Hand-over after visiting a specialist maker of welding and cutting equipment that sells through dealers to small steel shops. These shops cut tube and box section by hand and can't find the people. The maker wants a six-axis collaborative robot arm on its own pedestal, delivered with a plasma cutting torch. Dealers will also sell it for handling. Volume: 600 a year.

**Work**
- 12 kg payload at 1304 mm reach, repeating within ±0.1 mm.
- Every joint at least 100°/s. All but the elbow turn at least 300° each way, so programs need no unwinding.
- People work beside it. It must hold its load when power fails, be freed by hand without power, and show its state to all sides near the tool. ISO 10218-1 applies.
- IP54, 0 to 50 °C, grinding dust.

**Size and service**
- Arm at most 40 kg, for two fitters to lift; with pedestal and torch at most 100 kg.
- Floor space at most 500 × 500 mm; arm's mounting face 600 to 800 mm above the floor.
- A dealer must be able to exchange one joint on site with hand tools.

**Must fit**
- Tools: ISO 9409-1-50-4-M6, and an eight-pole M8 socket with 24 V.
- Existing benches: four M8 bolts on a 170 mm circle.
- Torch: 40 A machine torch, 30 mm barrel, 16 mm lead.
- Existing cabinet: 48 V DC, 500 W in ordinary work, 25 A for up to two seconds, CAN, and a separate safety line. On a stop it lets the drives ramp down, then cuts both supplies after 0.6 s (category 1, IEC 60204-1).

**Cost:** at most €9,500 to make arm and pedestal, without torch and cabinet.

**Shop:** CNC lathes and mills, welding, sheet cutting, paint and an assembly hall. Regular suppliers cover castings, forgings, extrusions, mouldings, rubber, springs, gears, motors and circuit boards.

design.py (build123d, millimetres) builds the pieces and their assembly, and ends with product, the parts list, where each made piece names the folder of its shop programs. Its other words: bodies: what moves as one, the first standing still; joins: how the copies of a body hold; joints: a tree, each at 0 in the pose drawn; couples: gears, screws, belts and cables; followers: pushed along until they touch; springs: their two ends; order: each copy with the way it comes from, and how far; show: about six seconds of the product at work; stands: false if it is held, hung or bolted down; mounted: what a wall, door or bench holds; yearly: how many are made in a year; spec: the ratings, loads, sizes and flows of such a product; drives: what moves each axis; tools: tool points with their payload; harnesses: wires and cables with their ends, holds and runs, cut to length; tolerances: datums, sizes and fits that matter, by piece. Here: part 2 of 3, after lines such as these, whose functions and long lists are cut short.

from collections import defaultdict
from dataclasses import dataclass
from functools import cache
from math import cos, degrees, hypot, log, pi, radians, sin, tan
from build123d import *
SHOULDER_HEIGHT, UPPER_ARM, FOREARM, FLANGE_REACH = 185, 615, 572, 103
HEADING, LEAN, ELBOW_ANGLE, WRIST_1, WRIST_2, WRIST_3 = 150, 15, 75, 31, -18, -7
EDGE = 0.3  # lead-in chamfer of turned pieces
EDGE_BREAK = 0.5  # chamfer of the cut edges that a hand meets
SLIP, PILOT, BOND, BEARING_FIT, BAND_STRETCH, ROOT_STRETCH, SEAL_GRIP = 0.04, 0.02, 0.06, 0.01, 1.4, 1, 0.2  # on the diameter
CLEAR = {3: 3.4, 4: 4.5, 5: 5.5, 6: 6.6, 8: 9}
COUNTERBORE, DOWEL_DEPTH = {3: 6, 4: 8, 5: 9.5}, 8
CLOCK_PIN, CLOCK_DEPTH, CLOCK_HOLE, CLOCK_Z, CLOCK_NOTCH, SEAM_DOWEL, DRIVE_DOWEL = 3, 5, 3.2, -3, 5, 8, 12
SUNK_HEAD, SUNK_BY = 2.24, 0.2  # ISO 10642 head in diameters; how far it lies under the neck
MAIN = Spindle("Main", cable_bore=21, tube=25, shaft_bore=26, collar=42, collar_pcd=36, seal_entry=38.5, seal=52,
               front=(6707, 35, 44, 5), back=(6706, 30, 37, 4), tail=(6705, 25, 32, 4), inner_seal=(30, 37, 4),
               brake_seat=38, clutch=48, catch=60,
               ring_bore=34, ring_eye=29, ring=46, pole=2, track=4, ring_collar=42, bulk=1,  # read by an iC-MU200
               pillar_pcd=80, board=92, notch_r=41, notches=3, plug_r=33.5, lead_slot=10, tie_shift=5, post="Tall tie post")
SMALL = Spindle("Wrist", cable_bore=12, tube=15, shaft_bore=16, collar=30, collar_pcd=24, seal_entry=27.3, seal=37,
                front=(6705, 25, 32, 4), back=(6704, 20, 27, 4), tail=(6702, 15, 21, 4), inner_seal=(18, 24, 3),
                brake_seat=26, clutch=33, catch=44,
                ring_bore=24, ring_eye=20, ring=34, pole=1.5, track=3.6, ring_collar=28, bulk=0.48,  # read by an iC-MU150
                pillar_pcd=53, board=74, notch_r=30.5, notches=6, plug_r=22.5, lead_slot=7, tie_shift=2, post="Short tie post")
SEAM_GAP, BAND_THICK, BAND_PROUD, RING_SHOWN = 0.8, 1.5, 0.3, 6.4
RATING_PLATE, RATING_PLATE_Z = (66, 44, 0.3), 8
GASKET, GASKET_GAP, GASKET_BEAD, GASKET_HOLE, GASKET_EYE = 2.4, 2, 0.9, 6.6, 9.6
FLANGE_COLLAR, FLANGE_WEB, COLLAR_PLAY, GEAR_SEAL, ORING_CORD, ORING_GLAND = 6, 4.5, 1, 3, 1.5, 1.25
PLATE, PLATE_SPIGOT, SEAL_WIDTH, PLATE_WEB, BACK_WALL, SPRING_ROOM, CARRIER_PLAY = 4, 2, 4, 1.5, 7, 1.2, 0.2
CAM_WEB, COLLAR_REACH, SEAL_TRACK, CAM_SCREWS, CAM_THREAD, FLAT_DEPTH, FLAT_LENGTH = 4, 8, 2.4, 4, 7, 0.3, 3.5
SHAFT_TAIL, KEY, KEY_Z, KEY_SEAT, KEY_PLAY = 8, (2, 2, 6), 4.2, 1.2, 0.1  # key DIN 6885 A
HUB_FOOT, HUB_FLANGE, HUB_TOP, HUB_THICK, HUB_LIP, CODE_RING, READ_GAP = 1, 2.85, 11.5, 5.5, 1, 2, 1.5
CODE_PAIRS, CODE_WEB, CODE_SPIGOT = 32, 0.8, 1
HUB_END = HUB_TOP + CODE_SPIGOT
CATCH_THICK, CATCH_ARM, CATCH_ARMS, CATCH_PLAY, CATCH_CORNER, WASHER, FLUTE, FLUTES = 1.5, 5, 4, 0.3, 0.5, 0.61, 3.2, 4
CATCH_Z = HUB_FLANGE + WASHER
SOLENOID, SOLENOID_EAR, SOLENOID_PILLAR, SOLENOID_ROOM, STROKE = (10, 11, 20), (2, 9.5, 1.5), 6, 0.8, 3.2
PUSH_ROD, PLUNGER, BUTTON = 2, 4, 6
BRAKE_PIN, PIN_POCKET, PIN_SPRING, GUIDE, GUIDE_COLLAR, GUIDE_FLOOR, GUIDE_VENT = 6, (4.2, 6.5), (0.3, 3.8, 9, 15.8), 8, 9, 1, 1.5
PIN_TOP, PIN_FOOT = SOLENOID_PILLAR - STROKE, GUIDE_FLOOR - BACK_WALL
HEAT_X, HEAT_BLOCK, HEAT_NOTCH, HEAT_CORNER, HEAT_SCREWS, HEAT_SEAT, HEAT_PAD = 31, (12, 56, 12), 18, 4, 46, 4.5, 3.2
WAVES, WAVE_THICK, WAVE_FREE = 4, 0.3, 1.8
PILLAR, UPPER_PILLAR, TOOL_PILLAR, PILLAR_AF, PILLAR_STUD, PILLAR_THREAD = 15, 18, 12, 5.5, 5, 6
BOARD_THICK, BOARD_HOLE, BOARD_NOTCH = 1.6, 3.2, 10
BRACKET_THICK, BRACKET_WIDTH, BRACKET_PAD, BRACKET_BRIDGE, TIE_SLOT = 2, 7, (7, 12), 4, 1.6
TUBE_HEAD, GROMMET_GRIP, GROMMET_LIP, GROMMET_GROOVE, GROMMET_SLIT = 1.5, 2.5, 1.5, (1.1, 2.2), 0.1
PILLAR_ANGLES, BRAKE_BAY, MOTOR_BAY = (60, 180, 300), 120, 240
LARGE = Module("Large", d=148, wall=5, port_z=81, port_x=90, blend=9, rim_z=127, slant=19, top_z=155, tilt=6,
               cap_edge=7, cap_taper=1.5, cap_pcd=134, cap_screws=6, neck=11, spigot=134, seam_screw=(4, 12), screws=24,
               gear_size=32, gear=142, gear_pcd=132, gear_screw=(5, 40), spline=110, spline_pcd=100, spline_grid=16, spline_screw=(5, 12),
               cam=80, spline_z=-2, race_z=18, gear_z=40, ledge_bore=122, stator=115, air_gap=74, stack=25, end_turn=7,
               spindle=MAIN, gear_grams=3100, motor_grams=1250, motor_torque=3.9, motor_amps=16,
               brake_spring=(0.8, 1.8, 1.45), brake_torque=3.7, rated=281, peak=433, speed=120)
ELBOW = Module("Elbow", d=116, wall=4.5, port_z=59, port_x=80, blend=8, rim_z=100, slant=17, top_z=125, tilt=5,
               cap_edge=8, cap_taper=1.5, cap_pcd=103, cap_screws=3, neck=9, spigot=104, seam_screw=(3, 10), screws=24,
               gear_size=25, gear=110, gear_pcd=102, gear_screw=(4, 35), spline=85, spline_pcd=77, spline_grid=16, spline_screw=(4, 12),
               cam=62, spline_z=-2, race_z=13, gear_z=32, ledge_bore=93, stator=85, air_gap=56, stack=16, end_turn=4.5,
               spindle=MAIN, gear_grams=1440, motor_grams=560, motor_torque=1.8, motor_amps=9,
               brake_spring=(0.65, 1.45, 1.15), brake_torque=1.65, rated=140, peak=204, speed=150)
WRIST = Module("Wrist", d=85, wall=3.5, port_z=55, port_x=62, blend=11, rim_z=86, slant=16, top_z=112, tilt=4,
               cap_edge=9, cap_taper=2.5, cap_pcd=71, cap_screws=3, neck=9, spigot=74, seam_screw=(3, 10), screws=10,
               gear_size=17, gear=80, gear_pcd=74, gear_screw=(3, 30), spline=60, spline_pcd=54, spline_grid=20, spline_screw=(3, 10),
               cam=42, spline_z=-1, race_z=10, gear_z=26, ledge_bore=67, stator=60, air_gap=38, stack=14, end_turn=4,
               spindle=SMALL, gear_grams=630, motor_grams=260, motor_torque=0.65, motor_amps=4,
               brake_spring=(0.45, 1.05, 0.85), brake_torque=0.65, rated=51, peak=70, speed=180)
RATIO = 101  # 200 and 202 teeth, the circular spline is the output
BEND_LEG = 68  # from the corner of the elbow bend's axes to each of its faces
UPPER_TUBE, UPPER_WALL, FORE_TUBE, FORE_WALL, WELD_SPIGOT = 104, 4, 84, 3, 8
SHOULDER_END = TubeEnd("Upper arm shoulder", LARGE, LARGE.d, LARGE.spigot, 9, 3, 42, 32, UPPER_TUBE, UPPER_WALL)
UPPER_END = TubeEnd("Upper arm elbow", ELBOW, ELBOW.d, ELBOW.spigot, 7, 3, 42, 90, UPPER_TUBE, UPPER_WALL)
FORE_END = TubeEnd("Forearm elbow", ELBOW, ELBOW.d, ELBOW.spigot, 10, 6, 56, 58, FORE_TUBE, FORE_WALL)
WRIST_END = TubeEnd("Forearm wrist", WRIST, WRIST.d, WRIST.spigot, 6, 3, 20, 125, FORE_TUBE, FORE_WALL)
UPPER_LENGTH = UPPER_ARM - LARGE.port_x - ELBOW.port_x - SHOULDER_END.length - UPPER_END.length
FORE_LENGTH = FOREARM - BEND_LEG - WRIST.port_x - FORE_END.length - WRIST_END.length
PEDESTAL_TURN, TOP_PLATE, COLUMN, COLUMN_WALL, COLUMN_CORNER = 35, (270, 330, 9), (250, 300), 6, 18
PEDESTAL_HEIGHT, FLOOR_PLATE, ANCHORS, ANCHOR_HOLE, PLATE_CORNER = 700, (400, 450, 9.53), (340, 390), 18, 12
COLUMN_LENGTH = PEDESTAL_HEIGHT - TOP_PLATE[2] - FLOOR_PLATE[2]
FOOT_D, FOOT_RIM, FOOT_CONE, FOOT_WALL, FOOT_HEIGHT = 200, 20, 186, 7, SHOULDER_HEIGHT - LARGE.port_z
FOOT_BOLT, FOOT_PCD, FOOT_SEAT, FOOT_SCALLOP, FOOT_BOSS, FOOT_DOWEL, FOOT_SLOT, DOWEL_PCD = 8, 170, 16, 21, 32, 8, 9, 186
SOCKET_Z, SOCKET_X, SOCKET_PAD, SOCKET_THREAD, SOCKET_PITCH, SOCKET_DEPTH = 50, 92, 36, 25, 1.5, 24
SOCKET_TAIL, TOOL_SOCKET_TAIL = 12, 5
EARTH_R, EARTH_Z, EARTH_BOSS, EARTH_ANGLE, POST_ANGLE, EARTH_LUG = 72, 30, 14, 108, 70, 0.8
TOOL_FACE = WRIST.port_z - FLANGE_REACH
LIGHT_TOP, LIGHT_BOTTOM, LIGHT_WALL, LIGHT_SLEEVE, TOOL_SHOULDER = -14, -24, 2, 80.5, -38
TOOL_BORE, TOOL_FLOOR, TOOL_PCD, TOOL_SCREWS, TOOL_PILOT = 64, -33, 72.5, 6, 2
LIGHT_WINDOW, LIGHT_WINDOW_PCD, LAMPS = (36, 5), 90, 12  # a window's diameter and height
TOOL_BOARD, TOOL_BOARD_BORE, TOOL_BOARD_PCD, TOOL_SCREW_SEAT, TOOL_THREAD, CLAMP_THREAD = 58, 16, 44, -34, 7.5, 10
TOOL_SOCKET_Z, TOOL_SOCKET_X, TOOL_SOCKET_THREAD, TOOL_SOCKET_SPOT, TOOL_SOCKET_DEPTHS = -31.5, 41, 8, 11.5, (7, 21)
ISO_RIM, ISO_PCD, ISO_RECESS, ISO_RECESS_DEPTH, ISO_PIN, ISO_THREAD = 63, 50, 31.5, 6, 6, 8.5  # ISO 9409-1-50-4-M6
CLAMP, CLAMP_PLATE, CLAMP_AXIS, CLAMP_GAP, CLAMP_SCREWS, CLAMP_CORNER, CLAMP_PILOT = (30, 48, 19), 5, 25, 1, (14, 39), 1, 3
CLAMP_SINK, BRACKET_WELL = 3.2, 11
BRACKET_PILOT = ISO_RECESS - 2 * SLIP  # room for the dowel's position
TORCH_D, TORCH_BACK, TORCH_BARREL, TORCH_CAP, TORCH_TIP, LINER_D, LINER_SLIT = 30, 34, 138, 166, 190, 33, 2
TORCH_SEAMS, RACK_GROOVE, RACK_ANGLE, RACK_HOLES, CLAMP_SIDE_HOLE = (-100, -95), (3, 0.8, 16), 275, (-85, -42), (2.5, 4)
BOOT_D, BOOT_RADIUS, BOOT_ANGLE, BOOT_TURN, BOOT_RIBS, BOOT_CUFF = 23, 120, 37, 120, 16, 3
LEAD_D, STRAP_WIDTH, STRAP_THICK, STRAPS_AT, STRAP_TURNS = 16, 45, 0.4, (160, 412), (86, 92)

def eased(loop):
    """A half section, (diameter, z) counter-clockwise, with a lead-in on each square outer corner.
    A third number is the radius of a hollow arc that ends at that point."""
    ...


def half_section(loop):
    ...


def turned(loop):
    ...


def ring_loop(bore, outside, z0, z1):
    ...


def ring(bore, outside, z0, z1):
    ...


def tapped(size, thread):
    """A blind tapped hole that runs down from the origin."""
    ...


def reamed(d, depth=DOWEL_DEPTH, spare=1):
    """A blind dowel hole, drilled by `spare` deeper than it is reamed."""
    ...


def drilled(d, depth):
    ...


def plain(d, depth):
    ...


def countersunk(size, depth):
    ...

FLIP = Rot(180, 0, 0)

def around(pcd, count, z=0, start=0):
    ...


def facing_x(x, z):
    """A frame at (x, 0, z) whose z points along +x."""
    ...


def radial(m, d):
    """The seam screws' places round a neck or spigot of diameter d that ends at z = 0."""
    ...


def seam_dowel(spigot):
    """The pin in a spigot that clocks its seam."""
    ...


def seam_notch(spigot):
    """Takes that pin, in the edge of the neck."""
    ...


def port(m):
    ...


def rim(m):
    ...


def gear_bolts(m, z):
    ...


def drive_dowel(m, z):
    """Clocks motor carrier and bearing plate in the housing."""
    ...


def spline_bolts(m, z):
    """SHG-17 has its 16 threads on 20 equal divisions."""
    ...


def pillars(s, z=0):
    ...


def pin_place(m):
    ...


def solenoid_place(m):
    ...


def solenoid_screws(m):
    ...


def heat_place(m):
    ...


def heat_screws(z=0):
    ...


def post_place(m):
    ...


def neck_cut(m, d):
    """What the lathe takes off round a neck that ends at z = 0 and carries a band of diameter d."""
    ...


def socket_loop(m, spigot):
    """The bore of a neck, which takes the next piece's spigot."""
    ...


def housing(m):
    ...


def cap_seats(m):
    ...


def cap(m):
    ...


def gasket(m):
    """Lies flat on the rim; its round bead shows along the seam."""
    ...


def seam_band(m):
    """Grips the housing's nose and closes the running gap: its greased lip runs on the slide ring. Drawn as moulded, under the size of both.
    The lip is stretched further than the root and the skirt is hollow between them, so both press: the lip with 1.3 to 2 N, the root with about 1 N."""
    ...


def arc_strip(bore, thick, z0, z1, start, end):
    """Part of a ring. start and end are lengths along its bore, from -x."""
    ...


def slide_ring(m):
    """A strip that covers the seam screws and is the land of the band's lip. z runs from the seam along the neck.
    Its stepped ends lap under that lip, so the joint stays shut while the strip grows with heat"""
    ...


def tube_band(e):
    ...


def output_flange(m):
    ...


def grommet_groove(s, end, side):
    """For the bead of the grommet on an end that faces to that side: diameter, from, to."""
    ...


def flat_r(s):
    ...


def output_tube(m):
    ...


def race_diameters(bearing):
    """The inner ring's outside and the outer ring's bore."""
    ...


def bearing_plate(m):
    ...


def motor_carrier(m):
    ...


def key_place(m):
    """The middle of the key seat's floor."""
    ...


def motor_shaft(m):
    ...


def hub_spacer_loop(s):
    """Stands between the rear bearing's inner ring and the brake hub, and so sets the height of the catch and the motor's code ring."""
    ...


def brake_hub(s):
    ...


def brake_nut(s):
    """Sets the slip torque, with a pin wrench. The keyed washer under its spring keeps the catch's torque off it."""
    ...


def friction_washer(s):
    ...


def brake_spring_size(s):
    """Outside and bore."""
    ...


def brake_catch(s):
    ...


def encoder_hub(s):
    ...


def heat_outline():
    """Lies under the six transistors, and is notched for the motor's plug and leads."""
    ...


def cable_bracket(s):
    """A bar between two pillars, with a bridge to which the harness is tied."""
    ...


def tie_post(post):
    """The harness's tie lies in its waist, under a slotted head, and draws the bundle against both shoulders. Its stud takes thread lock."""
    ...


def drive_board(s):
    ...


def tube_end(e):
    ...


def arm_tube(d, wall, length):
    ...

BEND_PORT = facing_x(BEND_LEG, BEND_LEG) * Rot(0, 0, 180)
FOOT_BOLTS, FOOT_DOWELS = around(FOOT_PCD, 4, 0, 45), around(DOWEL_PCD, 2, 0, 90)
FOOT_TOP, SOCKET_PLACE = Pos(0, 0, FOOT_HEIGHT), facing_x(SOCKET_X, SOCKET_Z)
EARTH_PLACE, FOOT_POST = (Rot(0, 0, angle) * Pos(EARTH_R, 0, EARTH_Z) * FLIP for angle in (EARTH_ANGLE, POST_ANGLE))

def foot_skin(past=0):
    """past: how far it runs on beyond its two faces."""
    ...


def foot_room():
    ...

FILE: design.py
def make_base_foot():
    with BuildPart() as part:
        add(foot_skin())
        add(foot_room(), mode=Mode.SUBTRACT)
        with Locations(FOOT_TOP):
            add(neck_cut(LARGE, LARGE.d), mode=Mode.SUBTRACT)
            add(turned(socket_loop(LARGE, LARGE.spigot)), mode=Mode.SUBTRACT)
            add(seam_notch(LARGE.spigot), mode=Mode.SUBTRACT)
        with Locations([FOOT_TOP * at for at in radial(LARGE, LARGE.neck_d)]):
            add(countersunk(LARGE.seam_screw[0], 7), mode=Mode.SUBTRACT)
        with BuildSketch(Plane.XY.offset(FOOT_SEAT)):
            with PolarLocations(FOOT_PCD / 2 + 15, 4, 45):
                SlotCenterToCenter(30, FOOT_SCALLOP)
        extrude(amount=FOOT_HEIGHT, mode=Mode.SUBTRACT)
        with Locations(FOOT_BOLTS):
            Hole(CLEAR[FOOT_BOLT] / 2, FOOT_SEAT)
        with Locations(FOOT_DOWELS[0] * FLIP):
            add(reamed(FOOT_DOWEL), mode=Mode.SUBTRACT)
        with BuildSketch(Plane(FOOT_DOWELS[1])):
            SlotOverall(FOOT_SLOT, FOOT_DOWEL + SLIP)
        extrude(amount=DOWEL_DEPTH, mode=Mode.SUBTRACT)
        with Locations(SOCKET_PLACE):
            Hole(SOCKET_THREAD / 2, SOCKET_DEPTH)
        with Locations(EARTH_PLACE):
            add(tapped(4, 8), mode=Mode.SUBTRACT)
        with Locations(FOOT_POST):
            add(tapped(3, PILLAR_THREAD), mode=Mode.SUBTRACT)
    return part.part


def make_pedestal_top():
    with BuildPart() as part:
        with BuildSketch():
            RectangleRounded(*TOP_PLATE[:2], PLATE_CORNER)
        extrude(amount=TOP_PLATE[2])
        chamfer(part.edges().filter_by(Plane.XY), EDGE_BREAK)
        with Locations(FOOT_BOLTS):
            Hole(FOOT_BOLT / 2)
        with Locations(FOOT_DOWELS):
            Hole(FOOT_DOWEL / 2)
    return part.part


def make_pedestal_column():
    with BuildPart() as part:
        with BuildSketch():
            RectangleRounded(*COLUMN, COLUMN_CORNER)
            RectangleRounded(COLUMN[0] - 2 * COLUMN_WALL, COLUMN[1] - 2 * COLUMN_WALL, COLUMN_CORNER - COLUMN_WALL, mode=Mode.SUBTRACT)
        extrude(amount=COLUMN_LENGTH)
    return part.part


def make_pedestal_floor_plate():
    with BuildPart() as part:
        with BuildSketch():
            RectangleRounded(*FLOOR_PLATE[:2], PLATE_CORNER)
        extrude(amount=FLOOR_PLATE[2])
        chamfer(part.edges().filter_by(Plane.XY), EDGE_BREAK)
        Hole(ANCHOR_HOLE / 2)  # vents and drains the column
        with Locations((0, 0, FLOOR_PLATE[2])), GridLocations(*ANCHORS, 2, 2):
            CounterSinkHole(ANCHOR_HOLE / 2, ANCHOR_HOLE / 2 + EDGE_BREAK, counter_sink_angle=90)
    return part.part


# ================================================================ tool end
TOOL_BOLTS, TOOL_PILLARS = around(TOOL_PCD, TOOL_SCREWS, LIGHT_BOTTOM, 30), around(TOOL_BOARD_PCD, 3, TOOL_FLOOR, 90)
LIGHT_WINDOWS = around(LIGHT_WINDOW_PCD, TOOL_SCREWS, (LIGHT_TOP + LIGHT_BOTTOM) / 2)
TOOL_DOWEL = Pos(-TOOL_PCD / 2, 0, LIGHT_BOTTOM)
ISO_BOLTS, ISO_PIN_PLACE = around(ISO_PCD, 4, 0, 45), Pos(ISO_PCD / 2, 0, 0)
TOOL_SOCKET_PLACE, TOOL_MOUNT = facing_x(TOOL_SOCKET_X, TOOL_SOCKET_Z), Pos(0, 0, TOOL_FACE) * FLIP


def tool_housing_loop():
    m, sleeve = WRIST, LIGHT_SLEEVE
    return eased([(TOOL_BORE, LIGHT_BOTTOM), (sleeve, LIGHT_BOTTOM), (sleeve, LIGHT_TOP), (m.d, LIGHT_TOP), (m.d, -m.neck), (m.neck_d, -m.neck),
                  (m.neck_d, 0), (m.spigot, 0), (m.spigot, -m.neck - 1), (TOOL_BORE, -m.neck - 1)])


def make_tool_housing():
    with BuildPart() as part:
        revolve(half_section(tool_housing_loop()), Axis.Z)
        with Locations(radial(WRIST, WRIST.neck_d)):
            add(countersunk(WRIST.seam_screw[0], 7), mode=Mode.SUBTRACT)
        with Locations([at * FLIP for at in TOOL_BOLTS]):
            add(tapped(4, TOOL_THREAD), mode=Mode.SUBTRACT)
        with Locations(LIGHT_WINDOWS):  # only six posts for the screws stand between the lamps and the light ring
            Cylinder(LIGHT_WINDOW[0] / 2, LIGHT_WINDOW[1], mode=Mode.SUBTRACT)
        with Locations(TOOL_DOWEL):
            Hole(CLOCK_PIN / 2, CLOCK_DEPTH)
        add(seam_notch(WRIST.spigot), mode=Mode.SUBTRACT)
    return part.part


def tool_flange_loop():
    pilot = LIGHT_BOTTOM + TOOL_PILOT
    return eased([(0, TOOL_FACE + ISO_RECESS_DEPTH), (ISO_RECESS, TOOL_FACE + ISO_RECESS_DEPTH), (ISO_RECESS, TOOL_FACE), (ISO_RIM, TOOL_FACE),
                  (ISO_RIM, TOOL_SHOULDER), (WRIST.d - 4, TOOL_SHOULDER), (WRIST.d, TOOL_SHOULDER + 2), (WRIST.d, LIGHT_BOTTOM),
                  (TOOL_BORE - SLIP, LIGHT_BOTTOM), (TOOL_BORE - SLIP, pilot), (TOOL_BORE - 4, pilot), (TOOL_BORE - 4, TOOL_FLOOR), (0, TOOL_FLOOR)])


def make_tool_flange():
    with BuildPart() as part:
        revolve(half_section(tool_flange_loop()), Axis.Z)
        with Locations([TOOL_MOUNT * at for at in ISO_BOLTS]):
            add(tapped(6, ISO_THREAD), mode=Mode.SUBTRACT)
        with Locations(TOOL_MOUNT * ISO_PIN_PLACE):
            add(reamed(ISO_PIN), mode=Mode.SUBTRACT)
        with Locations(TOOL_BOLTS):
            add(plain(CLEAR[4], LIGHT_BOTTOM - TOOL_SHOULDER), mode=Mode.SUBTRACT)
        with Locations(around(TOOL_PCD, TOOL_SCREWS, TOOL_SCREW_SEAT, 30)):
            add(plain(COUNTERBORE[4], TOOL_SCREW_SEAT - TOOL_SHOULDER), mode=Mode.SUBTRACT)
        with Locations(TOOL_PILLARS):
            add(tapped(3, PILLAR_THREAD), mode=Mode.SUBTRACT)
        with Locations(TOOL_DOWEL):
            add(reamed(CLOCK_PIN, CLOCK_DEPTH), mode=Mode.SUBTRACT)
        with Locations(TOOL_SOCKET_PLACE):
            add(ring(0, TOOL_SOCKET_SPOT, 0, 3), mode=Mode.SUBTRACT)
            Hole(TOOL_SOCKET_THREAD / 2, TOOL_SOCKET_DEPTHS[0])
            Hole((TOOL_SOCKET_THREAD - 0.5) / 2, TOOL_SOCKET_DEPTHS[1])
    return part.part


def make_light_ring():
    """Sits between two O-rings; drafted both ways from its upper edge."""
    bore, low, high = WRIST.d - 2 * LIGHT_WALL, LIGHT_BOTTOM + ORING_GLAND, LIGHT_TOP - ORING_GLAND
    with BuildPart() as part:
        revolve(half_section([(bore + 0.2, low), (WRIST.d - 0.2, low), (WRIST.d, high), (bore, high)]), Axis.Z)
    return part.part


def make_tool_board():
    with BuildPart() as part:
        with BuildSketch():
            Circle(TOOL_BOARD / 2)
            Circle(TOOL_BOARD_BORE / 2, mode=Mode.SUBTRACT)
            with Locations((0, TOOL_BOARD_BORE / 2 + BRACKET_BRIDGE + TIE_SLOT / 2)):  # leaves a bridge for the harness's tie
                SlotOverall(4, TIE_SLOT, mode=Mode.SUBTRACT)
            with Locations((TOOL_BOARD / 2, 0)):
                RectangleRounded(2 * BOARD_NOTCH, BOARD_NOTCH, 3, mode=Mode.SUBTRACT)
            with PolarLocations(TOOL_BOARD_PCD / 2, 3, 90):
                Circle(BOARD_HOLE / 2, mode=Mode.SUBTRACT)
        extrude(amount=BOARD_THICK)
    return part.part


def clamp_screws(z):
    return [Pos(x * CLAMP_SCREWS[0] / 2, y * CLAMP_SCREWS[1] / 2, z) for x in (1, -1) for y in (1, -1)]


def clamp_sides():
    return [at * facing_x(0, 0) for at in around(CLAMP[1], 2, (CLAMP_GAP + CLAMP[2]) / 2, 90)]


def make_torch_bracket():
    """z points away from the tool flange, and the torch lies along x."""
    top = CLAMP_AXIS - CLAMP_GAP / 2
    with BuildPart() as part:
        revolve(half_section([(0, -CLAMP_PILOT), (BRACKET_PILOT - 2 * EDGE, -CLAMP_PILOT), (BRACKET_PILOT, EDGE - CLAMP_PILOT), (BRACKET_PILOT, 0),
                              (ISO_RIM, 0), (ISO_RIM, CLAMP_PLATE), (0, CLAMP_PLATE)]), Axis.Z)
        with BuildSketch():
            RectangleRounded(*CLAMP[:2], CLAMP_CORNER)
        extrude(amount=top)
        with Locations(facing_x(0, CLAMP_AXIS)):
            Hole(LINER_D / 2, ISO_RIM)
        with Locations(ISO_BOLTS):
            Hole(CLEAR[6] / 2, CLAMP_PLATE)
            add(ring(0, BRACKET_WELL, CLAMP_PLATE, top), mode=Mode.SUBTRACT)
        with Locations(ISO_PIN_PLACE):
            Hole(ISO_PIN / 2, CLAMP_PLATE)
        with Locations(clamp_screws(top)):
            add(tapped(3, CLAMP_THREAD), mode=Mode.SUBTRACT)
    return part.part


def make_torch_clamp():
    """z counts from the torch's axis."""
    with BuildPart() as part:
        with BuildSketch(Plane.YZ) as side:
            with Locations((0, CLAMP_GAP / 2)):
                Rectangle(CLAMP[1], CLAMP[2], align=(Align.CENTER, Align.MIN))
            fillet(side.vertices().group_by(Axis.Y)[-1], CLAMP_CORNER)
            Circle(LINER_D / 2, mode=Mode.SUBTRACT)
        extrude(amount=CLAMP[0] / 2, both=True)
        with Locations(clamp_screws(CLAMP_GAP / 2 + CLAMP[2])):
            CounterBoreHole(CLEAR[3] / 2, COUNTERBORE[3] / 2, CLAMP_SINK)
        with Locations(clamp_sides()):
            add(drilled(*CLAMP_SIDE_HOLE), mode=Mode.SUBTRACT)
    return part.part


def liner_loop():
    return eased(ring_loop(TORCH_D, LINER_D, -CLAMP[0] / 2 - 1, CLAMP[0] / 2 + 1))


def make_torch_liner():
    """Insulates the torch from the arm"""
    with BuildPart() as part:
        revolve(half_section(liner_loop()), Axis.Z)
        with Locations((LINER_D / 2, 0, 0)):
            Box(8, LINER_SLIT, 2 * CLAMP[0], mode=Mode.SUBTRACT)
    return part.part


# ================================================================ the pieces of each size
def make_large_housing():
    return housing(LARGE)


def make_large_cap():
    return cap(LARGE)


def make_large_cap_gasket():
    return gasket(LARGE)


def make_large_seam_band():
    return seam_band(LARGE)


def make_large_slide_ring():
    return slide_ring(LARGE)


def make_large_output_flange():
    return output_flange(LARGE)


def make_large_output_tube():
    return output_tube(LARGE)


def make_large_bearing_plate():
    return bearing_plate(LARGE)


def make_large_motor_carrier():
    return motor_carrier(LARGE)


def make_large_motor_shaft():
    return motor_shaft(LARGE)


def make_elbow_housing():
    return housing(ELBOW)


def make_elbow_cap():
    return cap(ELBOW)


def make_elbow_cap_gasket():
    return gasket(ELBOW)


def make_elbow_seam_band():
    return seam_band(ELBOW)


def make_elbow_slide_ring():
    return slide_ring(ELBOW)


def make_elbow_output_flange():
    return output_flange(ELBOW)


def make_elbow_output_tube():
    return output_tube(ELBOW)


def make_elbow_bearing_plate():
    return bearing_plate(ELBOW)


def make_elbow_motor_carrier():
    return motor_carrier(ELBOW)


def make_elbow_motor_shaft():
    return motor_shaft(ELBOW)


def make_wrist_housing():
    return housing(WRIST)


def make_wrist_cap():
    return cap(WRIST)


def make_wrist_cap_gasket():
    return gasket(WRIST)


def make_wrist_seam_band():
    return seam_band(WRIST)


def make_wrist_slide_ring():
    return slide_ring(WRIST)


def make_wrist_output_flange():
    return output_flange(WRIST)


def make_wrist_output_tube():
    return output_tube(WRIST)


def make_wrist_bearing_plate():
    return bearing_plate(WRIST)


def make_wrist_motor_carrier():
    return motor_carrier(WRIST)


def make_wrist_motor_shaft():
    return motor_shaft(WRIST)


def make_main_brake_hub():
    return brake_hub(MAIN)


def make_main_brake_nut():
    return brake_nut(MAIN)


def make_main_hub_spacer():
    return turned(hub_spacer_loop(MAIN))


def make_main_friction_washer():
    return friction_washer(MAIN)


def make_main_encoder_hub():
    return encoder_hub(MAIN)


def make_main_brake_catch():
    return brake_catch(MAIN)


def make_main_cable_bracket():
    return cable_bracket(MAIN)


def make_main_drive_board():
    return drive_board(MAIN)


def make_wrist_brake_hub():
    return brake_hub(SMALL)


def make_wrist_brake_nut():
    return brake_nut(SMALL)


def make_wrist_hub_spacer():
    return turned(hub_spacer_loop(SMALL))


def make_wrist_friction_washer():
    return friction_washer(SMALL)


def make_wrist_encoder_hub():
    return encoder_hub(SMALL)


def make_wrist_brake_catch():
    return brake_catch(SMALL)


def make_wrist_cable_bracket():
    return cable_bracket(SMALL)


def make_wrist_drive_board():
    return drive_board(SMALL)


def make_short_tie_post():
    return tie_post("Short tie post")


def make_tall_tie_post():
    return tie_post("Tall tie post")


def make_upper_arm_shoulder_end():
    return tube_end(SHOULDER_END)


def make_upper_arm_shoulder_band():
    return tube_band(SHOULDER_END)


def make_upper_arm_elbow_end():
    return tube_end(UPPER_END)


def make_upper_arm_elbow_band():
    return tube_band(UPPER_END)


def make_forearm_elbow_end():
    return tube_end(FORE_END)


def make_forearm_elbow_band():
    return tube_band(FORE_END)


def make_forearm_wrist_end():
    return tube_end(WRIST_END)


def make_forearm_wrist_band():
    return tube_band(WRIST_END)


def make_upper_arm_tube():
    return arm_tube(UPPER_TUBE, UPPER_WALL, UPPER_LENGTH)


def make_forearm_tube():
    return arm_tube(FORE_TUBE, FORE_WALL, FORE_LENGTH)


# ================================================================ bought pieces
def screw(head, size, length, key, top):
    with BuildPart() as part:
        revolve(half_section([(0, -length), (size * 0.8, -length), (size, size * 0.1 - length), *head, (0, top)]), Axis.Z)
        with BuildSketch(Plane.XY.offset(top)):
            RegularPolygon(key / 2, 6, major_radius=False)
        extrude(amount=-0.45 * size, mode=Mode.SUBTRACT)
    return part.part


def make_cap_screw(size, length):  # ISO 4762
    head, key = {3: (5.5, 2.5), 4: (7, 3), 5: (8.5, 4), 8: (13, 6)}[size]
    return screw([(size, 0), (head, 0), (head, size)], size, length, key, size)


def make_seam_screw(size, length):  # ISO 10642
    return screw([(size, (1 - SUNK_HEAD) * size / 2), (SUNK_HEAD * size, 0)], size, length, {3: 2, 4: 2.5}[size], 0)


def make_bracket_screw():  # ISO 7380 M6x12
    return screw([(6, 0), (10.5, 0), (10.5, 0.6), (8.4, 2.4), (5, 3.3)], 6, 12, 4, 3.3)


def make_set_screw():  # ISO 4026 M3x5
    return screw([(3, 0)], 3, 5, 1.5, 0)


def make_dowel(d, length):  # ISO 2338
    return turned(eased(ring_loop(0, d, 0, length)))


def pillar_depth(length):
    return min(length - 1, 8)


def make_pillar(length):
    with BuildPart() as part:
        with BuildSketch():
            RegularPolygon(PILLAR_AF / 2, 6, major_radius=False, rotation=30)
        extrude(amount=length)
        add(plain(3, PILLAR_STUD))
        with Locations((0, 0, length)):
            Hole(3 / 2, pillar_depth(length))
    return part.part


def make_circular_spline(m):
    with BuildPart() as part:
        revolve(half_section(eased(ring_loop(m.cam + 2, m.spline - 0.02, m.spline_z, m.race_z - 1))), Axis.Z)
        with Locations(spline_bolts(m, m.spline_z)):
            Hole(m.spline_screw[0] / 2, 9)
    return part.part


def roller_track(m, d):
    middle, half = (m.race_z + m.gear_z - 3) / 2, m.gear / 40
    return [(d, middle - half), (d + 2 * half, middle), (d, middle + half)]


def make_roller_inner_ring(m):
    return turned([(m.cam + 6, m.race_z - 1), (m.spline, m.race_z - 1), *roller_track(m, m.spline), (m.spline, m.gear_z - 4), (m.cam + 6, m.gear_z - 4)])


def gear_ring(m, loop):
    with BuildPart() as part:
        revolve(half_section(eased(loop)), Axis.Z)
        with Locations(gear_bolts(m, m.gear_z)):
            Hole(CLEAR[m.gear_screw[0]] / 2)
    return part.part


def make_roller_outer_ring(m):
    bore, seat, floor, back = m.spline + 0.1, m.ledge_bore, m.race_z + GEAR_SEAL, m.gear_z - 3
    return gear_ring(m, [(seat, m.race_z), (m.gear - SLIP, m.race_z), (m.gear - SLIP, back), (bore, back), *roller_track(m, bore)[::-1], (bore, floor), (seat, floor)])


def make_flexspline(m):
    bore, cup, z = m.cam + 0.1, m.cam + 1.6, m.gear_z
    return gear_ring(m, [(bore, m.spline_z + 2), (cup, m.spline_z + 2), (cup, z - 1.4), (m.spline + 2, z - 1.4), (m.spline + 2, z - 3), (m.gear - SLIP, z - 3),
                         (m.gear - SLIP, z), (m.spline + 2, z), (m.spline + 2, z - 0.7), (bore, z - 0.7)])


def make_wave_generator(m):
    """Hollow-shaft type, with a web for the motor shaft and a ground sleeve whose 30 degree cone opens the inner seal's lip."""
    s, front, web, nose = m.spindle, m.spline_z + 3, m.shaft_z - CAM_WEB, m.seal_floor + 0.5
    sleeve, well, track = s.inner_seal[0], s.collar + 2, m.spline_z - 1.7
    with BuildPart() as part:
        revolve(half_section([(well, front), (m.cam, front), (m.cam, m.race_z - 1), (well + 5, m.race_z - 1), (well + 5, m.shaft_z + 3),
                              (s.collar + PILOT, m.shaft_z + 3), (s.collar + PILOT, m.shaft_z), (s.shaft_bore, m.shaft_z), (s.shaft_bore, nose),
                              (sleeve - 2 * (track - nose) * tan(radians(30)), nose), (sleeve, track), (sleeve, web), (well, web)]), Axis.Z)
        with Locations(around(s.collar_pcd, CAM_SCREWS, m.shaft_z)):
            Hole(CLEAR[3] / 2, CAM_WEB)
    return part.part


def make_stator(m):
    bore, outside, turn = m.air_gap + 1, m.stator - BOND, m.end_turn
    coil = [(bore + 2, 0), (bore + 2, 1.5 - turn), (bore + 5, -turn), (m.stator - 7, -turn), (m.stator - 4, 1.5 - turn), (m.stator - 4, 0)]
    return turned(eased([(bore, 0), *coil, (outside, 0), (outside, m.stack), *[(d, m.stack - z) for d, z in coil[::-1]], (bore, m.stack)]))


def make_rotor(m):
    """Magnets on a hub whose nose bears on the front bearing's inner ring."""
    bore, nose, front = m.spindle.front[1] - 3, race_diameters(m.spindle.front)[0], m.rotor_z - m.stack_z
    return turned(eased([(bore, front), (nose, front), (nose, 0), (m.air_gap, 0), (m.air_gap, m.stack), (bore, m.stack)]))


def ball_track(d, width):
    return [(d, width / 2 - 0.9), (d - 1, width / 2 - 0.3), (d - 1, width / 2 + 0.3), (d, width / 2 + 0.9)]


def make_bearing_inner(bearing):
    inner, (_, bore, _, width) = race_diameters(bearing)[0], bearing
    return turned(eased([(bore, 0), (inner, 0), *ball_track(inner, width), (inner, width), (bore, width)]))


def make_bearing_outer(bearing):
    """With its balls and shields."""
    (inner, outer), (_, _, d, width) = race_diameters(bearing), bearing
    return turned(eased([*ring_loop(outer, d, 0, width), (outer, width - 0.4), (inner + SLIP, width - 0.4),
                         *ball_track(inner + SLIP, width)[::-1], (inner + SLIP, 0.4), (outer, 0.4)]))


def make_lip_seal(shaft, outside, width):
    """Its open side, at z = 0, faces the grease."""
    back = width - 1
    return turned(eased([(shaft - 0.3, 0.8), (shaft + 1.4, 0.8), (shaft + 3, back), (outside - 2, back), (outside - 2, 0), (outside + SEAL_GRIP, 0),
                         (outside + SEAL_GRIP, width), (shaft + 1.6, width), (shaft - 0.3, 1.4)]))


def make_preload_spring(s):
    """A wave washer at its free height, which is more than the room that it sits in."""
    swing, middle = (WAVE_FREE - WAVE_THICK) / 2, (SPRING_ROOM - WAVE_THICK) / 2
    angles = [radians(a) for a in range(0, 360, 15)]
    rims = [Spline([(d / 2 * cos(a), d / 2 * sin(a), middle + swing * cos(WAVES * a)) for a in angles], periodic=True).edge()
            for d in (s.back[2] - 3.5, s.back[2] - 1)]
    with BuildPart() as part:
        extrude(Face.make_surface_from_curves(*rims), amount=WAVE_THICK, dir=(0, 0, 1))
    return part.part


def make_brake_spring(m):
    (outside, bore), thick, low, high = brake_spring_size(m.spindle), m.brake_spring[0], -m.brake_spring[2] - 0.15, 0.15
    return turned([(bore, high - thick), (outside, low), (outside, low + thick), (bore, high)])


def make_key():
    with BuildPart() as part:
        with BuildSketch():
            SlotOverall(KEY[2], KEY[0])
        extrude(amount=KEY[1])
    return part.part


def make_encoder_ring(s):
    """Its face, at z = 0, carries the master track and within it the nonius track. Its back is recessed for the hub's spigot."""
    return turned(eased([(s.ring_eye, 0), (s.ring, 0), (s.ring, CODE_RING), (s.ring_bore, CODE_RING), (s.ring_bore, CODE_WEB), (s.ring_eye, CODE_WEB)]))


def make_thermal_pad():
    with BuildPart() as part:
        extrude(heat_outline(), amount=HEAT_PAD)
    return part.part

def make_grommet(s):
    """A slit nylon bushing, on which the harness's braid slips. Its lip stands inside the bore, and keeps the wires off the metal's edge."""
    (near, far), bore, groove = GROMMET_GROOVE, s.cable_bore - 1, grommet_groove(s, 0, 1)[0]
    with BuildPart() as part:
        revolve(half_section([(bore, 0), (s.tube, 0), (s.tube, -near), (groove, -near), (groove, -far), (s.tube + 3, -far),
                              (s.tube + 3, GROMMET_LIP), (bore, GROMMET_LIP)]), Axis.Z)
        fillet(part.edges().group_by(Axis.Z)[-1], 1.2)
        Box(s.tube, GROMMET_SLIT, s.tube, align=(Align.MIN, Align.CENTER, Align.CENTER), mode=Mode.SUBTRACT)
    return part.part


def make_o_ring(mean_d):
    with BuildPart() as part:
        Torus(mean_d / 2, ORING_CORD / 2)
    return part.part


def make_brake_solenoid():
    ear_x, ear_y, ear = SOLENOID_EAR
    with BuildPart() as part:
        Box(*SOLENOID, align=(Align.CENTER, Align.CENTER, Align.MIN))
        with BuildSketch():
            with Locations((ear_x, 0)):
                SlotCenterToCenter(2 * ear_y, 6.5, rotation=90)
            with Locations((ear_x, ear_y), (ear_x, -ear_y)):
                Circle(BOARD_HOLE / 2, mode=Mode.SUBTRACT)
        extrude(amount=ear)
        with Locations((0, 0, SOLENOID[2])):
            CounterBoreHole((PUSH_ROD + BOND) / 2, (PLUNGER + BOND) / 2, SOLENOID[2] - 2)
    return part.part


def make_brake_plunger():
    """Its button stands above the board: with the cap off, a finger frees the brake without power."""
    neck = SOLENOID[2] + 1
    return turned(eased([(0, -STROKE), (PUSH_ROD, -STROKE), (PUSH_ROD, 2), (PLUNGER, 2), (PLUNGER, neck), (BUTTON, neck), (BUTTON, neck + 1.5), (0, neck + 1.5)]))


def make_rating_plate():
    """On the base joint's barrel, opposite its port."""
    length, height, thick = RATING_PLATE
    return arc_strip(LARGE.d, thick, 0, height, -length / 2, length / 2)


def make_base_socket():
    with BuildPart() as part:
        revolve(half_section([(0, -SOCKET_TAIL), (SOCKET_THREAD, -SOCKET_TAIL), (SOCKET_THREAD, 4), (23, 4), (23, 22), (19, 22), (19, 10), (0, 10)]), Axis.Z)
        with BuildSketch():
            RegularPolygon(14, 6, major_radius=False)
        extrude(amount=4)
    return part.part


def make_tool_socket():
    return turned([(0, -TOOL_SOCKET_TAIL), (TOOL_SOCKET_THREAD, -TOOL_SOCKET_TAIL), (TOOL_SOCKET_THREAD, 0), (11, 0), (11, 2), (9, 2), (9, 5), (7, 5), (7, 1), (0, 1)])


def make_torch_barrel():
    """The torch's z runs from its tip to its lead, through the clamp at 0. The groove and its two holes take a height rack."""
    seams, (width, depth, start) = [q for z in TORCH_SEAMS for q in ((TORCH_D, z - 0.5), (TORCH_D - 1, z), (TORCH_D, z + 0.5))], RACK_GROOVE
    with BuildPart() as part:
        revolve(half_section([(0, -TORCH_BARREL), (TORCH_D, -TORCH_BARREL), *seams, (TORCH_D, 19), (BOOT_D + 2, 22), (BOOT_D + 2, TORCH_BACK), (0, TORCH_BACK)]), Axis.Z)
        with Locations([at * facing_x(0, 0) for at in around(TORCH_D, 3, 22 - TORCH_BARREL, 100)]):
            Hole(2.5, 2)
        with Locations(around(TORCH_D, 1, -start, RACK_ANGLE)):
            Box(2 * depth, width, TORCH_BARREL, align=(Align.CENTER, Align.CENTER, Align.MAX), mode=Mode.SUBTRACT)
        with Locations([Rot(0, 0, RACK_ANGLE) * facing_x(TORCH_D / 2, z) for z in RACK_HOLES]):
            Hole(2, 3)
    return part.part


def make_torch_retaining_cap():
    return turned([(0, -TORCH_CAP), (23, -TORCH_CAP), (23, 6 - TORCH_CAP), (26, 7 - TORCH_CAP), (26, -TORCH_BARREL), (0, -TORCH_BARREL)])


def make_torch_nozzle():
    return turned([(0, 4 - TORCH_TIP), (2, 4 - TORCH_TIP), (2, -TORCH_TIP), (7, -TORCH_TIP), (18, 11 - TORCH_TIP), (18, 16 - TORCH_TIP),
                   (16, 16 - TORCH_TIP), (16, 18 - TORCH_TIP), (19, 18 - TORCH_TIP), (19, -TORCH_CAP), (0, -TORCH_CAP)])


def along_boot(share):
    return Pos(BOOT_RADIUS, 0, TORCH_BACK) * Rot(0, BOOT_ANGLE * share, 0) * Pos(-BOOT_RADIUS, 0, 0)


def make_torch_boot():
    with BuildPart() as part:
        for d, share in ((LEAD_D + 2, 1), (BOOT_D, BOOT_CUFF / BOOT_RIBS)):  # the core, and a smooth cuff in place of the first ribs
            with BuildSketch(Plane.XY.offset(TORCH_BACK)):
                Circle(d / 2)
            revolve(axis=Axis((BOOT_RADIUS, 0, TORCH_BACK), (0, 1, 0)), revolution_arc=BOOT_ANGLE * share)
        for rib in range(BOOT_CUFF, BOOT_RIBS):
            with Locations(along_boot((rib + 0.5) / BOOT_RIBS)):
                Cylinder(BOOT_D / 2 - rib / BOOT_RIBS, 3)
    return part.part


def make_lead_strap():
    """Tape round the forearm and the torch lead, which lies on its +x side."""
    r, lead = FORE_TUBE / 2, LEAD_D / 2
    c = (r - lead) / (r + lead)
    s = (1 - c * c) ** 0.5
    with BuildPart() as part:
        with BuildSketch():
            for t, mode in ((STRAP_THICK, Mode.ADD), (0, Mode.SUBTRACT)):
                with BuildLine():
                    big = ThreePointArc(((r + t) * c, (r + t) * s), (-r - t, 0), ((r + t) * c, -(r + t) * s))
                    small = ThreePointArc((r + lead + (lead + t) * c, (lead + t) * s), (r + 2 * lead + t, 0), (r + lead + (lead + t) * c, -(lead + t) * s))
                    Line(big @ 0, small @ 0)
                    Line(big @ 1, small @ 1)
                make_face(mode=mode)
        extrude(amount=STRAP_WIDTH / 2, both=True)
    return part.part


# ================================================================ where the copies stand, what holds them, and their order
BASE = Pos(0, 0, PEDESTAL_HEIGHT) * Rot(0, 0, PEDESTAL_TURN)
J1 = Pos(0, 0, PEDESTAL_HEIGHT + FOOT_HEIGHT) * Rot(0, 0, HEADING)
J2 = J1 * port(LARGE) * Rot(0, 0, -LEAN)
J3 = J2 * Pos(UPPER_ARM, 0, LARGE.port_z - ELBOW.port_z) * Rot(0, 0, 180)
BEND = J3 * Rot(0, 0, 180 - ELBOW_ANGLE) * FLIP
J4 = BEND * Pos(FOREARM, 0, BEND_LEG - WRIST.port_z) * Rot(0, 0, 180)
J5 = J4 * Rot(0, 0, WRIST_1) * port(WRIST).inverse()
J6 = J5 * Rot(0, 0, WRIST_2 - 90) * port(WRIST).inverse()
TOOL = J6 * Rot(0, 0, WRIST_3)
MOUNT = TOOL * TOOL_MOUNT
TORCH = MOUNT * facing_x(0, CLAMP_AXIS)
BOOT = TORCH * Rot(0, 0, BOOT_TURN)
STRAPS = [BEND * facing_x(x, BEND_LEG) * Rot(0, 0, turn) for x, turn in zip(STRAPS_AT, STRAP_TURNS)]

LINKS = ["base", "shoulder", "upper arm", "forearm", "wrist 1", "wrist 2", "tool"]
# name, size, housing's frame and link, output's frame and link, angle as drawn, travel each way
# The elbow's module turns as far as the others; its travel ends before the wrist meets the shoulder.
AXES = [("J1", LARGE, J1, "shoulder", BASE * FOOT_TOP, "base", HEADING - PEDESTAL_TURN - 90, 360),
        ("J2", LARGE, J2, "upper arm", J1 * port(LARGE), "shoulder", -LEAN, 360),
        ("J3", ELBOW, J3, "upper arm", BEND * FLIP, "forearm", -ELBOW_ANGLE, 160),
        ("J4", WRIST, J4, "forearm", J4 * Rot(0, 0, WRIST_1), "wrist 1", WRIST_1, 360),
        ("J5", WRIST, J5, "wrist 1", J6 * port(WRIST), "wrist 2", WRIST_2, 360),
        ("J6", WRIST, J6, "wrist 2", TOOL, "tool", WRIST_3, 360)]

PLACES, BODIES = defaultdict(list), {link: [] for link in LINKS}
JOINS, JOINTS, COUPLES, FOLLOWERS, SPRINGS, DRIVES, ORDER, HARNESSES = [], [], [], [], [], [], [], []


def point(frame, x=0, y=0, z=0):
    return [round(v, 4) for v in (frame * Pos(x, y, z)).position]


def way(frame, x=0, y=0, z=1):
    return [round(v, 7) for v in (frame * Pos(x, y, z)).position - frame.position]


def copies(piece, body, frame, places=(Location(),)):
    """Stands copies of a piece on a body, and gives their names."""
    first = len(PLACES[piece]) + 1
    PLACES[piece] += [frame * at for at in places]
    names = [f"{piece}-{k}" for k in range(first, len(PLACES[piece]) + 1)]
    BODIES.setdefault(body, []).extend(names)
    return names


def one(piece, body, frame, z=0):
    return copies(piece, body, frame * Pos(0, 0, z))[0]


def step(what, frame, side=1, travel=30):
    """It comes in along the frame's z, from that side."""
    return {"put": [what] if isinstance(what, str) else what, "from": way(frame, z=side), "travel": travel}


def group(name, first, *steps):
    return {"group": name, "steps": [{"put": [first]}, *steps]}


def screw_name(size, kind="Screw"):
    return "{} M{}x{}, thread lock".format(kind, *size)


def seam_screws(m, body, face, d):
    places = [face * at for at in radial(m, d - 2 * BAND_THICK - 2 * SUNK_BY)]
    return [step(one(screw_name(m.seam_screw, "Seam screw"), body, at), at, 1, 15) for at in places]


def clock_pin(body, at, holder, piece="Seam dowel", travel=10):
    """Presses a dowel into the hole whose mouth is at that frame."""
    dowel = one(piece, body, at, -CLOCK_DEPTH)
    JOINS.append([dowel, holder, "press"])
    return step(dowel, at, 1, travel)


def cool_bridge(m, at, body):
    """The steps that put a heat block and its pad under a main drive board; a wrist's bridge loses only 1 W."""
    if m.spindle is not MAIN:
        return []
    place = at * heat_place(m)
    block, pad = one("Heat block", body, place), one("Thermal pad", body, place, HEAT_BLOCK[2])
    JOINS.append([pad, block, "glue"])
    return [step(block, at, 1, 70), step(copies(screw_name((3, 10)), body, place, heat_screws(HEAT_SEAT)), at, 1, 70), step(pad, at, 1, 70)]


def build_joint(name, m, at, housed, out, driven, angle, travel):
    """One module: its copies, joins, joints and drive, and the group in which it is built."""
    s, p = m.spindle, {}
    rotor, catch, plunger, pin = (f"{name} {part}" for part in ("rotor", "brake catch", "brake plunger", "brake pin"))
    guide, solenoid, key, tube = at * pin_place(m), at * solenoid_place(m) * Pos(0, 0, SOLENOID_PILLAR), at * key_place(m), at * Rot(0, 0, 180)
    bracket = at * Rot(0, 0, BRAKE_BAY) * Pos(s.pillar_pcd / 4, 0, m.board_top + UPPER_PILLAR)
    for role, body, frame, z in [
            ("housing", housed, at, 0), ("cap", housed, at, 0), ("cap gasket", housed, at * rim(m).location, (GASKET_GAP - GASKET) / 2),
            ("motor carrier", housed, at, 0), ("motor stator", housed, at, m.stack_z), ("bearing plate", housed, at, 0), ("seam band", housed, at, 0),
            ("flexspline", housed, at, 0), ("crossed roller bearing outer ring", housed, at, 0), ("gear seal", housed, at * FLIP, -m.race_z - GEAR_SEAL),
            ("motor shaft", rotor, at, 0), ("motor rotor", rotor, at, m.stack_z), ("wave generator", rotor, at, 0), ("brake spring", rotor, at, m.nut_z),
            ("circular spline", driven, out, 0), ("crossed roller bearing inner ring", driven, out, 0), ("output flange", driven, out, 0),
            ("output tube", driven, tube, 0), ("slide ring", driven, out * FLIP, 0)]:
        p[role] = one(f"{m.name} {role}", body, frame, z)
    tail_z = m.back_z + HUB_END - s.tail[3]
    for role, body, frame, z in [
            ("shaft seal", housed, at, m.gear_z), ("front bearing outer ring", housed, at, m.bearing_z), ("rear bearing outer ring", housed, at, m.wall_z),
            ("preload spring", housed, at, m.wall_z + s.back[3]), ("drive board", housed, at * Rot(0, 0, MOTOR_BAY), m.back_z + PILLAR),
            ("cable bracket", housed, bracket, 0),
            ("front bearing inner ring", rotor, at, m.bearing_z), ("rear bearing inner ring", rotor, at, m.wall_z), ("tail bearing outer ring", rotor, at, tail_z),
            ("hub spacer", rotor, at, m.back_z), ("brake hub", rotor, at, m.back_z), ("brake catch", catch, at * Rot(0, 0, BRAKE_BAY + 45), m.back_z + CATCH_Z),
            ("brake nut", rotor, at, m.nut_z), ("encoder hub", driven, tube, m.encoder_z),
            ("tail bearing inner ring", driven, at, tail_z), ("inner shaft seal", driven, out * FLIP, -m.spline_z)]:
        p[role] = one(f"{s.name} {role}", body, frame, z)
    for role, body, frame, z in [("solenoid", housed, solenoid, 0), ("plunger", plunger, solenoid, 0), ("pin guide", housed, guide, 0),
                                 ("pin spring", housed, guide, PIN_FOOT), ("pin", pin, guide, 0), ("hub key", rotor, key, 0)]:
        p[role] = one(f"Brake {role}", body, frame, z)
    front, back, tail = ([p[f"{end} bearing {race} ring"] for race in ("inner", "outer")] for end in ("front", "rear", "tail"))
    gear = [p[role] for role in ("flexspline", "crossed roller bearing outer ring", "gear seal", "crossed roller bearing inner ring", "circular spline", "wave generator")]
    washers = [one(f"{s.name} friction washer", rotor, at, m.back_z + z) for z in (HUB_FLANGE, CATCH_Z + CATCH_THICK)]
    motor_ring = one(f"{s.name} encoder ring", rotor, at * FLIP, -(m.back_z + HUB_TOP + CODE_RING))
    joint_ring = one(f"{s.name} encoder ring", driven, at, m.encoder_z)
    nose_grommet, tail_grommet = one(f"{s.name} grommet", driven, out * FLIP, -m.tube_nose), one(f"{s.name} grommet", driven, out, m.tube_mouth)
    encoder_set = tube * facing_x(flat_r(s) + 5, m.encoder_z + CODE_RING + HUB_THICK / 2)
    p["tie post"] = one(s.post, housed, at * post_place(m))
    posts = [p["tie post"], *copies("Board pillar, thread lock", housed, at, pillars(s, m.back_z)), *copies("Solenoid pillar, thread lock", housed, at, solenoid_screws(m))]
    above, far = pillars(s, m.board_top), m.top_z

    # The front bearing is bonded into its plate, since the wave generator's thrust (270 N in size 32) acts both ways.
    # The brake hub is keyed, and bonded against fretting; the tail bearing is bonded into it, and its nut takes thread lock once it is set.
    # The output tube's bond cures with its tail in the bearing, so that it runs true.
    # The gear's screws are tightened while the input turns, which centres it; its three joint faces take flange sealant.
    JOINS.extend([[p["motor stator"], p["motor carrier"], "glue"], [p["motor rotor"], p["motor shaft"], "glue"], [p["pin guide"], p["motor carrier"], "press"],
                  [p["shaft seal"], p["bearing plate"], "press"], [p["inner shaft seal"], p["output flange"], "press"], [front[1], p["bearing plate"], "glue"],
                  [front[0], p["motor shaft"], "press"], [back[0], p["motor shaft"], "press"], [tail[1], p["brake hub"], "glue"],
                  [p["output tube"], p["output flange"], "glue"], [p["brake hub"], p["motor shaft"], "glue"],
                  [motor_ring, p["brake hub"], "glue"], [joint_ring, p["encoder hub"], "glue"],
                  [nose_grommet, p["output tube"], "snap"], [tail_grommet, p["encoder hub"], "snap"]])
    ORDER.extend([
        group(f"{name} carrier", p["motor carrier"], step(p["pin guide"], at), step(p["motor stator"], at, -1, 70), step(p["preload spring"], at, -1, 70)),
        group(f"{name} shaft", p["bearing plate"], step(p["shaft seal"], at, -1), step(front, at), step(p["motor shaft"], at, -1, 90),
              step(p["motor rotor"], at, 1, 80), step(back, at), step(p["hub spacer"], at), step(p["hub key"], key, 1, 10)),
        group(f"{name} output", p["output flange"], clock_pin(driven, out * seam_dowel(m.spigot), p["output flange"]), step(p["inner shaft seal"], at),
              step(p["output tube"], at, -1, far), step(nose_grommet, at, -1)),
        group(f"{name} brake", p["brake hub"], step(tail, at),
              *[step(part, at) for part in (washers[0], p["brake catch"], washers[1], p["brake spring"], p["brake nut"], motor_ring)]),
        group(f"{name} encoder", p["encoder hub"], step(joint_ring, at, -1), step(tail_grommet, at)),
        group(name, p["housing"], clock_pin(housed, at * drive_dowel(m, m.ledge_z), p["housing"], "Drive dowel", 70),
              step(f"@{name} carrier", at, -1, far), step(f"@{name} shaft", at, -1, far), step(gear, at, -1, 60),
              step(copies(screw_name((3, 10)), rotor, at * FLIP, around(s.collar_pcd, CAM_SCREWS, CAM_WEB - m.shaft_z)), at, -1, 60),
              step(copies(screw_name(m.gear_screw), housed, at * FLIP, gear_bolts(m, -m.race_z)), at, -1, 70),
              step(f"@{name} brake", at, 1, 70), step(f"@{name} output", at, -1, far),
              step(copies(screw_name(m.spline_screw), driven, out, [bolt * FLIP for bolt in spline_bolts(m, m.spline_z - FLANGE_WEB)]), at, -1),
              step(posts, at, 1, 70), step(p["pin spring"], at, 1, 70), step(p["pin"], at, 1, 70), step([p["solenoid"], p["plunger"]], at, 1, 70),
              step(copies(screw_name((3, 6)), housed, at * Pos(0, 0, SOLENOID_PILLAR + SOLENOID_EAR[2]), solenoid_screws(m)), at, 1, 70),
              *cool_bridge(m, at, housed), step(p["drive board"], at, 1, 70), step(one(screw_name((3, 6)), housed, at * above[2]), at, 1, 50),
              step(f"@{name} encoder", at, 1, 50), step(one("Set screw, thread lock", driven, encoder_set), encoder_set, 1, 10),
              step(copies("Bracket pillar, thread lock", housed, at, above[:2]), at, 1, 50), step(p["cable bracket"], at),
              step(copies(screw_name((3, 6)), housed, at * Pos(0, 0, UPPER_PILLAR + BRACKET_THICK), above[:2]), at))])

    parent, child = sorted((housed, driven), key=LINKS.index)
    axis, lift = {"type": "hinge", "at": point(at), "axis": way(at)}, {"type": "slide", "on": housed, "axis": way(at), "range": [0, STROKE]}
    JOINTS.extend([{"name": name, "on": parent, "moves": child, **axis, "range": [-travel - angle, travel - angle]},
                   {"name": rotor, "on": housed, "moves": rotor, **axis},
                   {"name": catch, "on": rotor, "moves": catch, **axis, "holds_by": [washers[1], p["brake catch"]]},
                   {"name": plunger, "moves": plunger, "at": point(solenoid), **lift, "holds_by": [p["solenoid"], p["plunger"]]},  # the coil holds it down
                   {"name": pin, "moves": pin, "at": point(guide), **lift}])
    FOLLOWERS.append({"joint": pin, "between": [p["pin"], p["plunger"]], "toward": 1})
    SPRINGS.append({"copy": p["pin spring"], "from": [housed, point(guide, z=PIN_FOOT)], "to": [pin, point(guide, z=PIN_FOOT + PIN_POCKET[1])]})
    COUPLES.append({"follows": rotor, "drive": name, "ratio": RATIO if child == driven else -RATIO,
                    "between": [p["wave generator"], p["circular spline"]], "unit": True})
    DRIVES.append({"joint": name, "by": [p["motor stator"], p["motor rotor"]], "rated": m.rated, "peak": m.peak, "speed": m.speed, "brake": True})
    return p


def couple(k):
    """Screws a neck to the output flange of axis k, and covers the screws."""
    _, m, _, _, out, driven, _, _ = AXES[k]
    ring_copy, band = JOINT[k]["slide ring"], JOINT[k]["seam band"]
    JOINS.append([band, JOINT[k]["housing"], "press"])  # every band is endless: it is stretched over its seam, and grips by its own pull
    ORDER.extend([*seam_screws(m, driven, out, m.d), {"put": [ring_copy], "in_place": "opened"}, {"put": [band], "in_place": "opened"}])


def build_tube(name, body, near, near_face, far, far_face):
    ends = [one(f"{e.name} end", body, face) for e, face in ((near, near_face), (far, far_face))]
    tube = one(f"{name} tube", body, near_face, near.length)
    JOINS.extend([end, tube, "weld"] for end in ends)
    ORDER.append(group(name, tube, step(ends[0], near_face, -1), step(ends[1], far_face, -1),
                       clock_pin(body, near_face * seam_dowel(near.spigot), ends[0]), clock_pin(body, far_face * seam_dowel(far.spigot), ends[1])))
    return ends


def fasten_tube(e, copy, body, face):
    band = one(f"{e.name} band", body, face)
    JOINS.append([band, copy, "press"])
    ORDER.extend([*seam_screws(e.port, body, face, e.d), {"put": [band], "in_place": "opened"}])


def build_stand():
    plate = one("Pedestal floor plate", "base", BASE, -PEDESTAL_HEIGHT)
    column, top = one("Pedestal column", "base", BASE, FLOOR_PLATE[2] - PEDESTAL_HEIGHT), one("Pedestal top", "base", BASE, -TOP_PLATE[2])
    dowels, socket, earth = copies("Foot dowel", "base", BASE * Pos(0, 0, -9), FOOT_DOWELS), BASE * SOCKET_PLACE, BASE * EARTH_PLACE
    JOINS.extend([[column, plate, "weld"], [top, column, "weld"], *([dowel, top, "press"] for dowel in dowels)])
    ORDER.extend([{"put": [plate]}, step(column, BASE), step(top, BASE), step(dowels, BASE),
                  group("foot", one("Base foot", "base", BASE), step(one("Base socket", "base", socket), socket), step(FOOT_TIE, earth),
                        step(one("Earth screw", "base", earth, EARTH_LUG), earth)),
                  step("@foot", BASE), step(copies("Foot bolt, thread lock", "base", BASE * Pos(0, 0, FOOT_SEAT), FOOT_BOLTS), BASE, 1, 120)])


def build_tool_end():
    socket, board_z = TOOL * TOOL_SOCKET_PLACE, TOOL_FLOOR + TOOL_PILLAR
    ORDER.append(step(one("Tool housing", "tool", TOOL), MOUNT))
    couple(5)
    seals = [one("Light ring O-ring", "tool", TOOL, z) for z in (LIGHT_TOP - ORING_GLAND / 2, LIGHT_BOTTOM + ORING_GLAND / 2)]
    ORDER.extend([*[step(part, MOUNT) for part in (seals[0], one("Light ring", "tool", TOOL), seals[1])],
                  group("tool board", one("Tool board", "tool", TOOL, board_z)),  # gets its harness on the bench
                  group("tool flange", one("Tool flange", "tool", TOOL), clock_pin("tool", TOOL * TOOL_DOWEL, "Tool flange-1"), step(one("Tool socket", "tool", socket), socket),
                        step(copies("Tool board pillar, thread lock", "tool", TOOL, TOOL_PILLARS), TOOL), step("@tool board", TOOL),
                        step(copies(screw_name((3, 6)), "tool", TOOL * Pos(0, 0, TOOL_PILLAR + BOARD_THICK), TOOL_PILLARS), TOOL)),
                  step("@tool flange", MOUNT),
                  step(copies("Flange screw, nylon patch", "tool", TOOL * FLIP, around(TOOL_PCD, TOOL_SCREWS, -TOOL_SCREW_SEAT, 30)), MOUNT)])


def build_torch():
    dowel = one("Tool dowel", "tool", MOUNT * ISO_PIN_PLACE, CLAMP_PLATE - 12)
    torch = [one(f"Torch {part}", "tool", TORCH) for part in ("barrel", "retaining cap", "nozzle")] + [one("Torch boot", "tool", BOOT)]
    straps = copies("Lead strap", "forearm", Location(), STRAPS)
    JOINS.extend([[dowel, "Torch bracket-1", "press"], ["Torch clamp-1", "Torch liner-1", "clamp"], ["Torch liner-1", torch[0], "clamp"],
                  *([strap, "Forearm tube-1", "glue"] for strap in straps)])
    ORDER.extend([group("bracket", one("Torch bracket", "tool", MOUNT), step(dowel, MOUNT, -1)), step("@bracket", MOUNT),
                  step(copies("Bracket screw, thread lock", "tool", MOUNT * Pos(0, 0, CLAMP_PLATE), ISO_BOLTS), MOUNT),
                  {"group": "torch", "steps": [{"put": torch}, step(one("Torch liner", "tool", TORCH * Rot(0, 0, 90)), TORCH, -1, TORCH_TIP + 20)]},
                  step("@torch", MOUNT), step(one("Torch clamp", "tool", MOUNT, CLAMP_AXIS), MOUNT),
                  step(copies("Clamp screw, nylon patch", "tool", MOUNT, clamp_screws(CLAMP_AXIS + CLAMP_GAP / 2 + CLAMP[2] - CLAMP_SINK)), MOUNT, 1, 40),
                  {"put": straps, "in_place": "wound"}])


def build_arm():
    ORDER.append(step("@J1", J1))
    couple(0)
    plate = one("Rating plate", "shoulder", J1, RATING_PLATE_Z)
    JOINS.append([plate, JOINT[0]["housing"], "glue"])
    ORDER.append(step(plate, J1 * port(LARGE), -1))
    ORDER.append(step("@J2", J2))
    couple(1)
    near, far = J2 * port(LARGE), J3 * port(ELBOW)
    ends = build_tube("Upper arm", "upper arm", SHOULDER_END, near, UPPER_END, far)
    ORDER.append(step("@Upper arm", near))
    fasten_tube(SHOULDER_END, ends[0], "upper arm", near)
    ORDER.append(step("@J3", near))
    fasten_tube(UPPER_END, ends[1], "upper arm", far)
    ORDER.append(step(one("Elbow bend", "forearm", BEND), BEND))
    couple(2)
    near, far = BEND * BEND_PORT, J4 * port(WRIST)
    ends = build_tube("Forearm", "forearm", FORE_END, near, WRIST_END, far)
    ORDER.append(step("@Forearm", near))
    fasten_tube(FORE_END, ends[0], "forearm", near)
    ORDER.append(step("@J4", near))
    fasten_tube(WRIST_END, ends[1], "forearm", far)
    for k, frame in ((3, J4), (4, J5)):
        ORDER.append(step(f"@{AXES[k + 1][0]}", frame, -1))
        couple(k)


def close_joints():
    for (_, m, at, housed, *_), p in zip(AXES, JOINT):
        ORDER.extend([step(p["cap gasket"], at, 1, 60), step(p["cap"], at, 1, 60), step(copies("Cap screw, nylon patch", housed, at, cap_seats(m)), at, 1, 60)])


FOOT_TIE = one("Short tie post", "base", BASE * FOOT_POST)
build_stand()
JOINT = [build_joint(*axis) for axis in AXES]
build_arm()
build_tool_end()
close_joints()
build_torch()
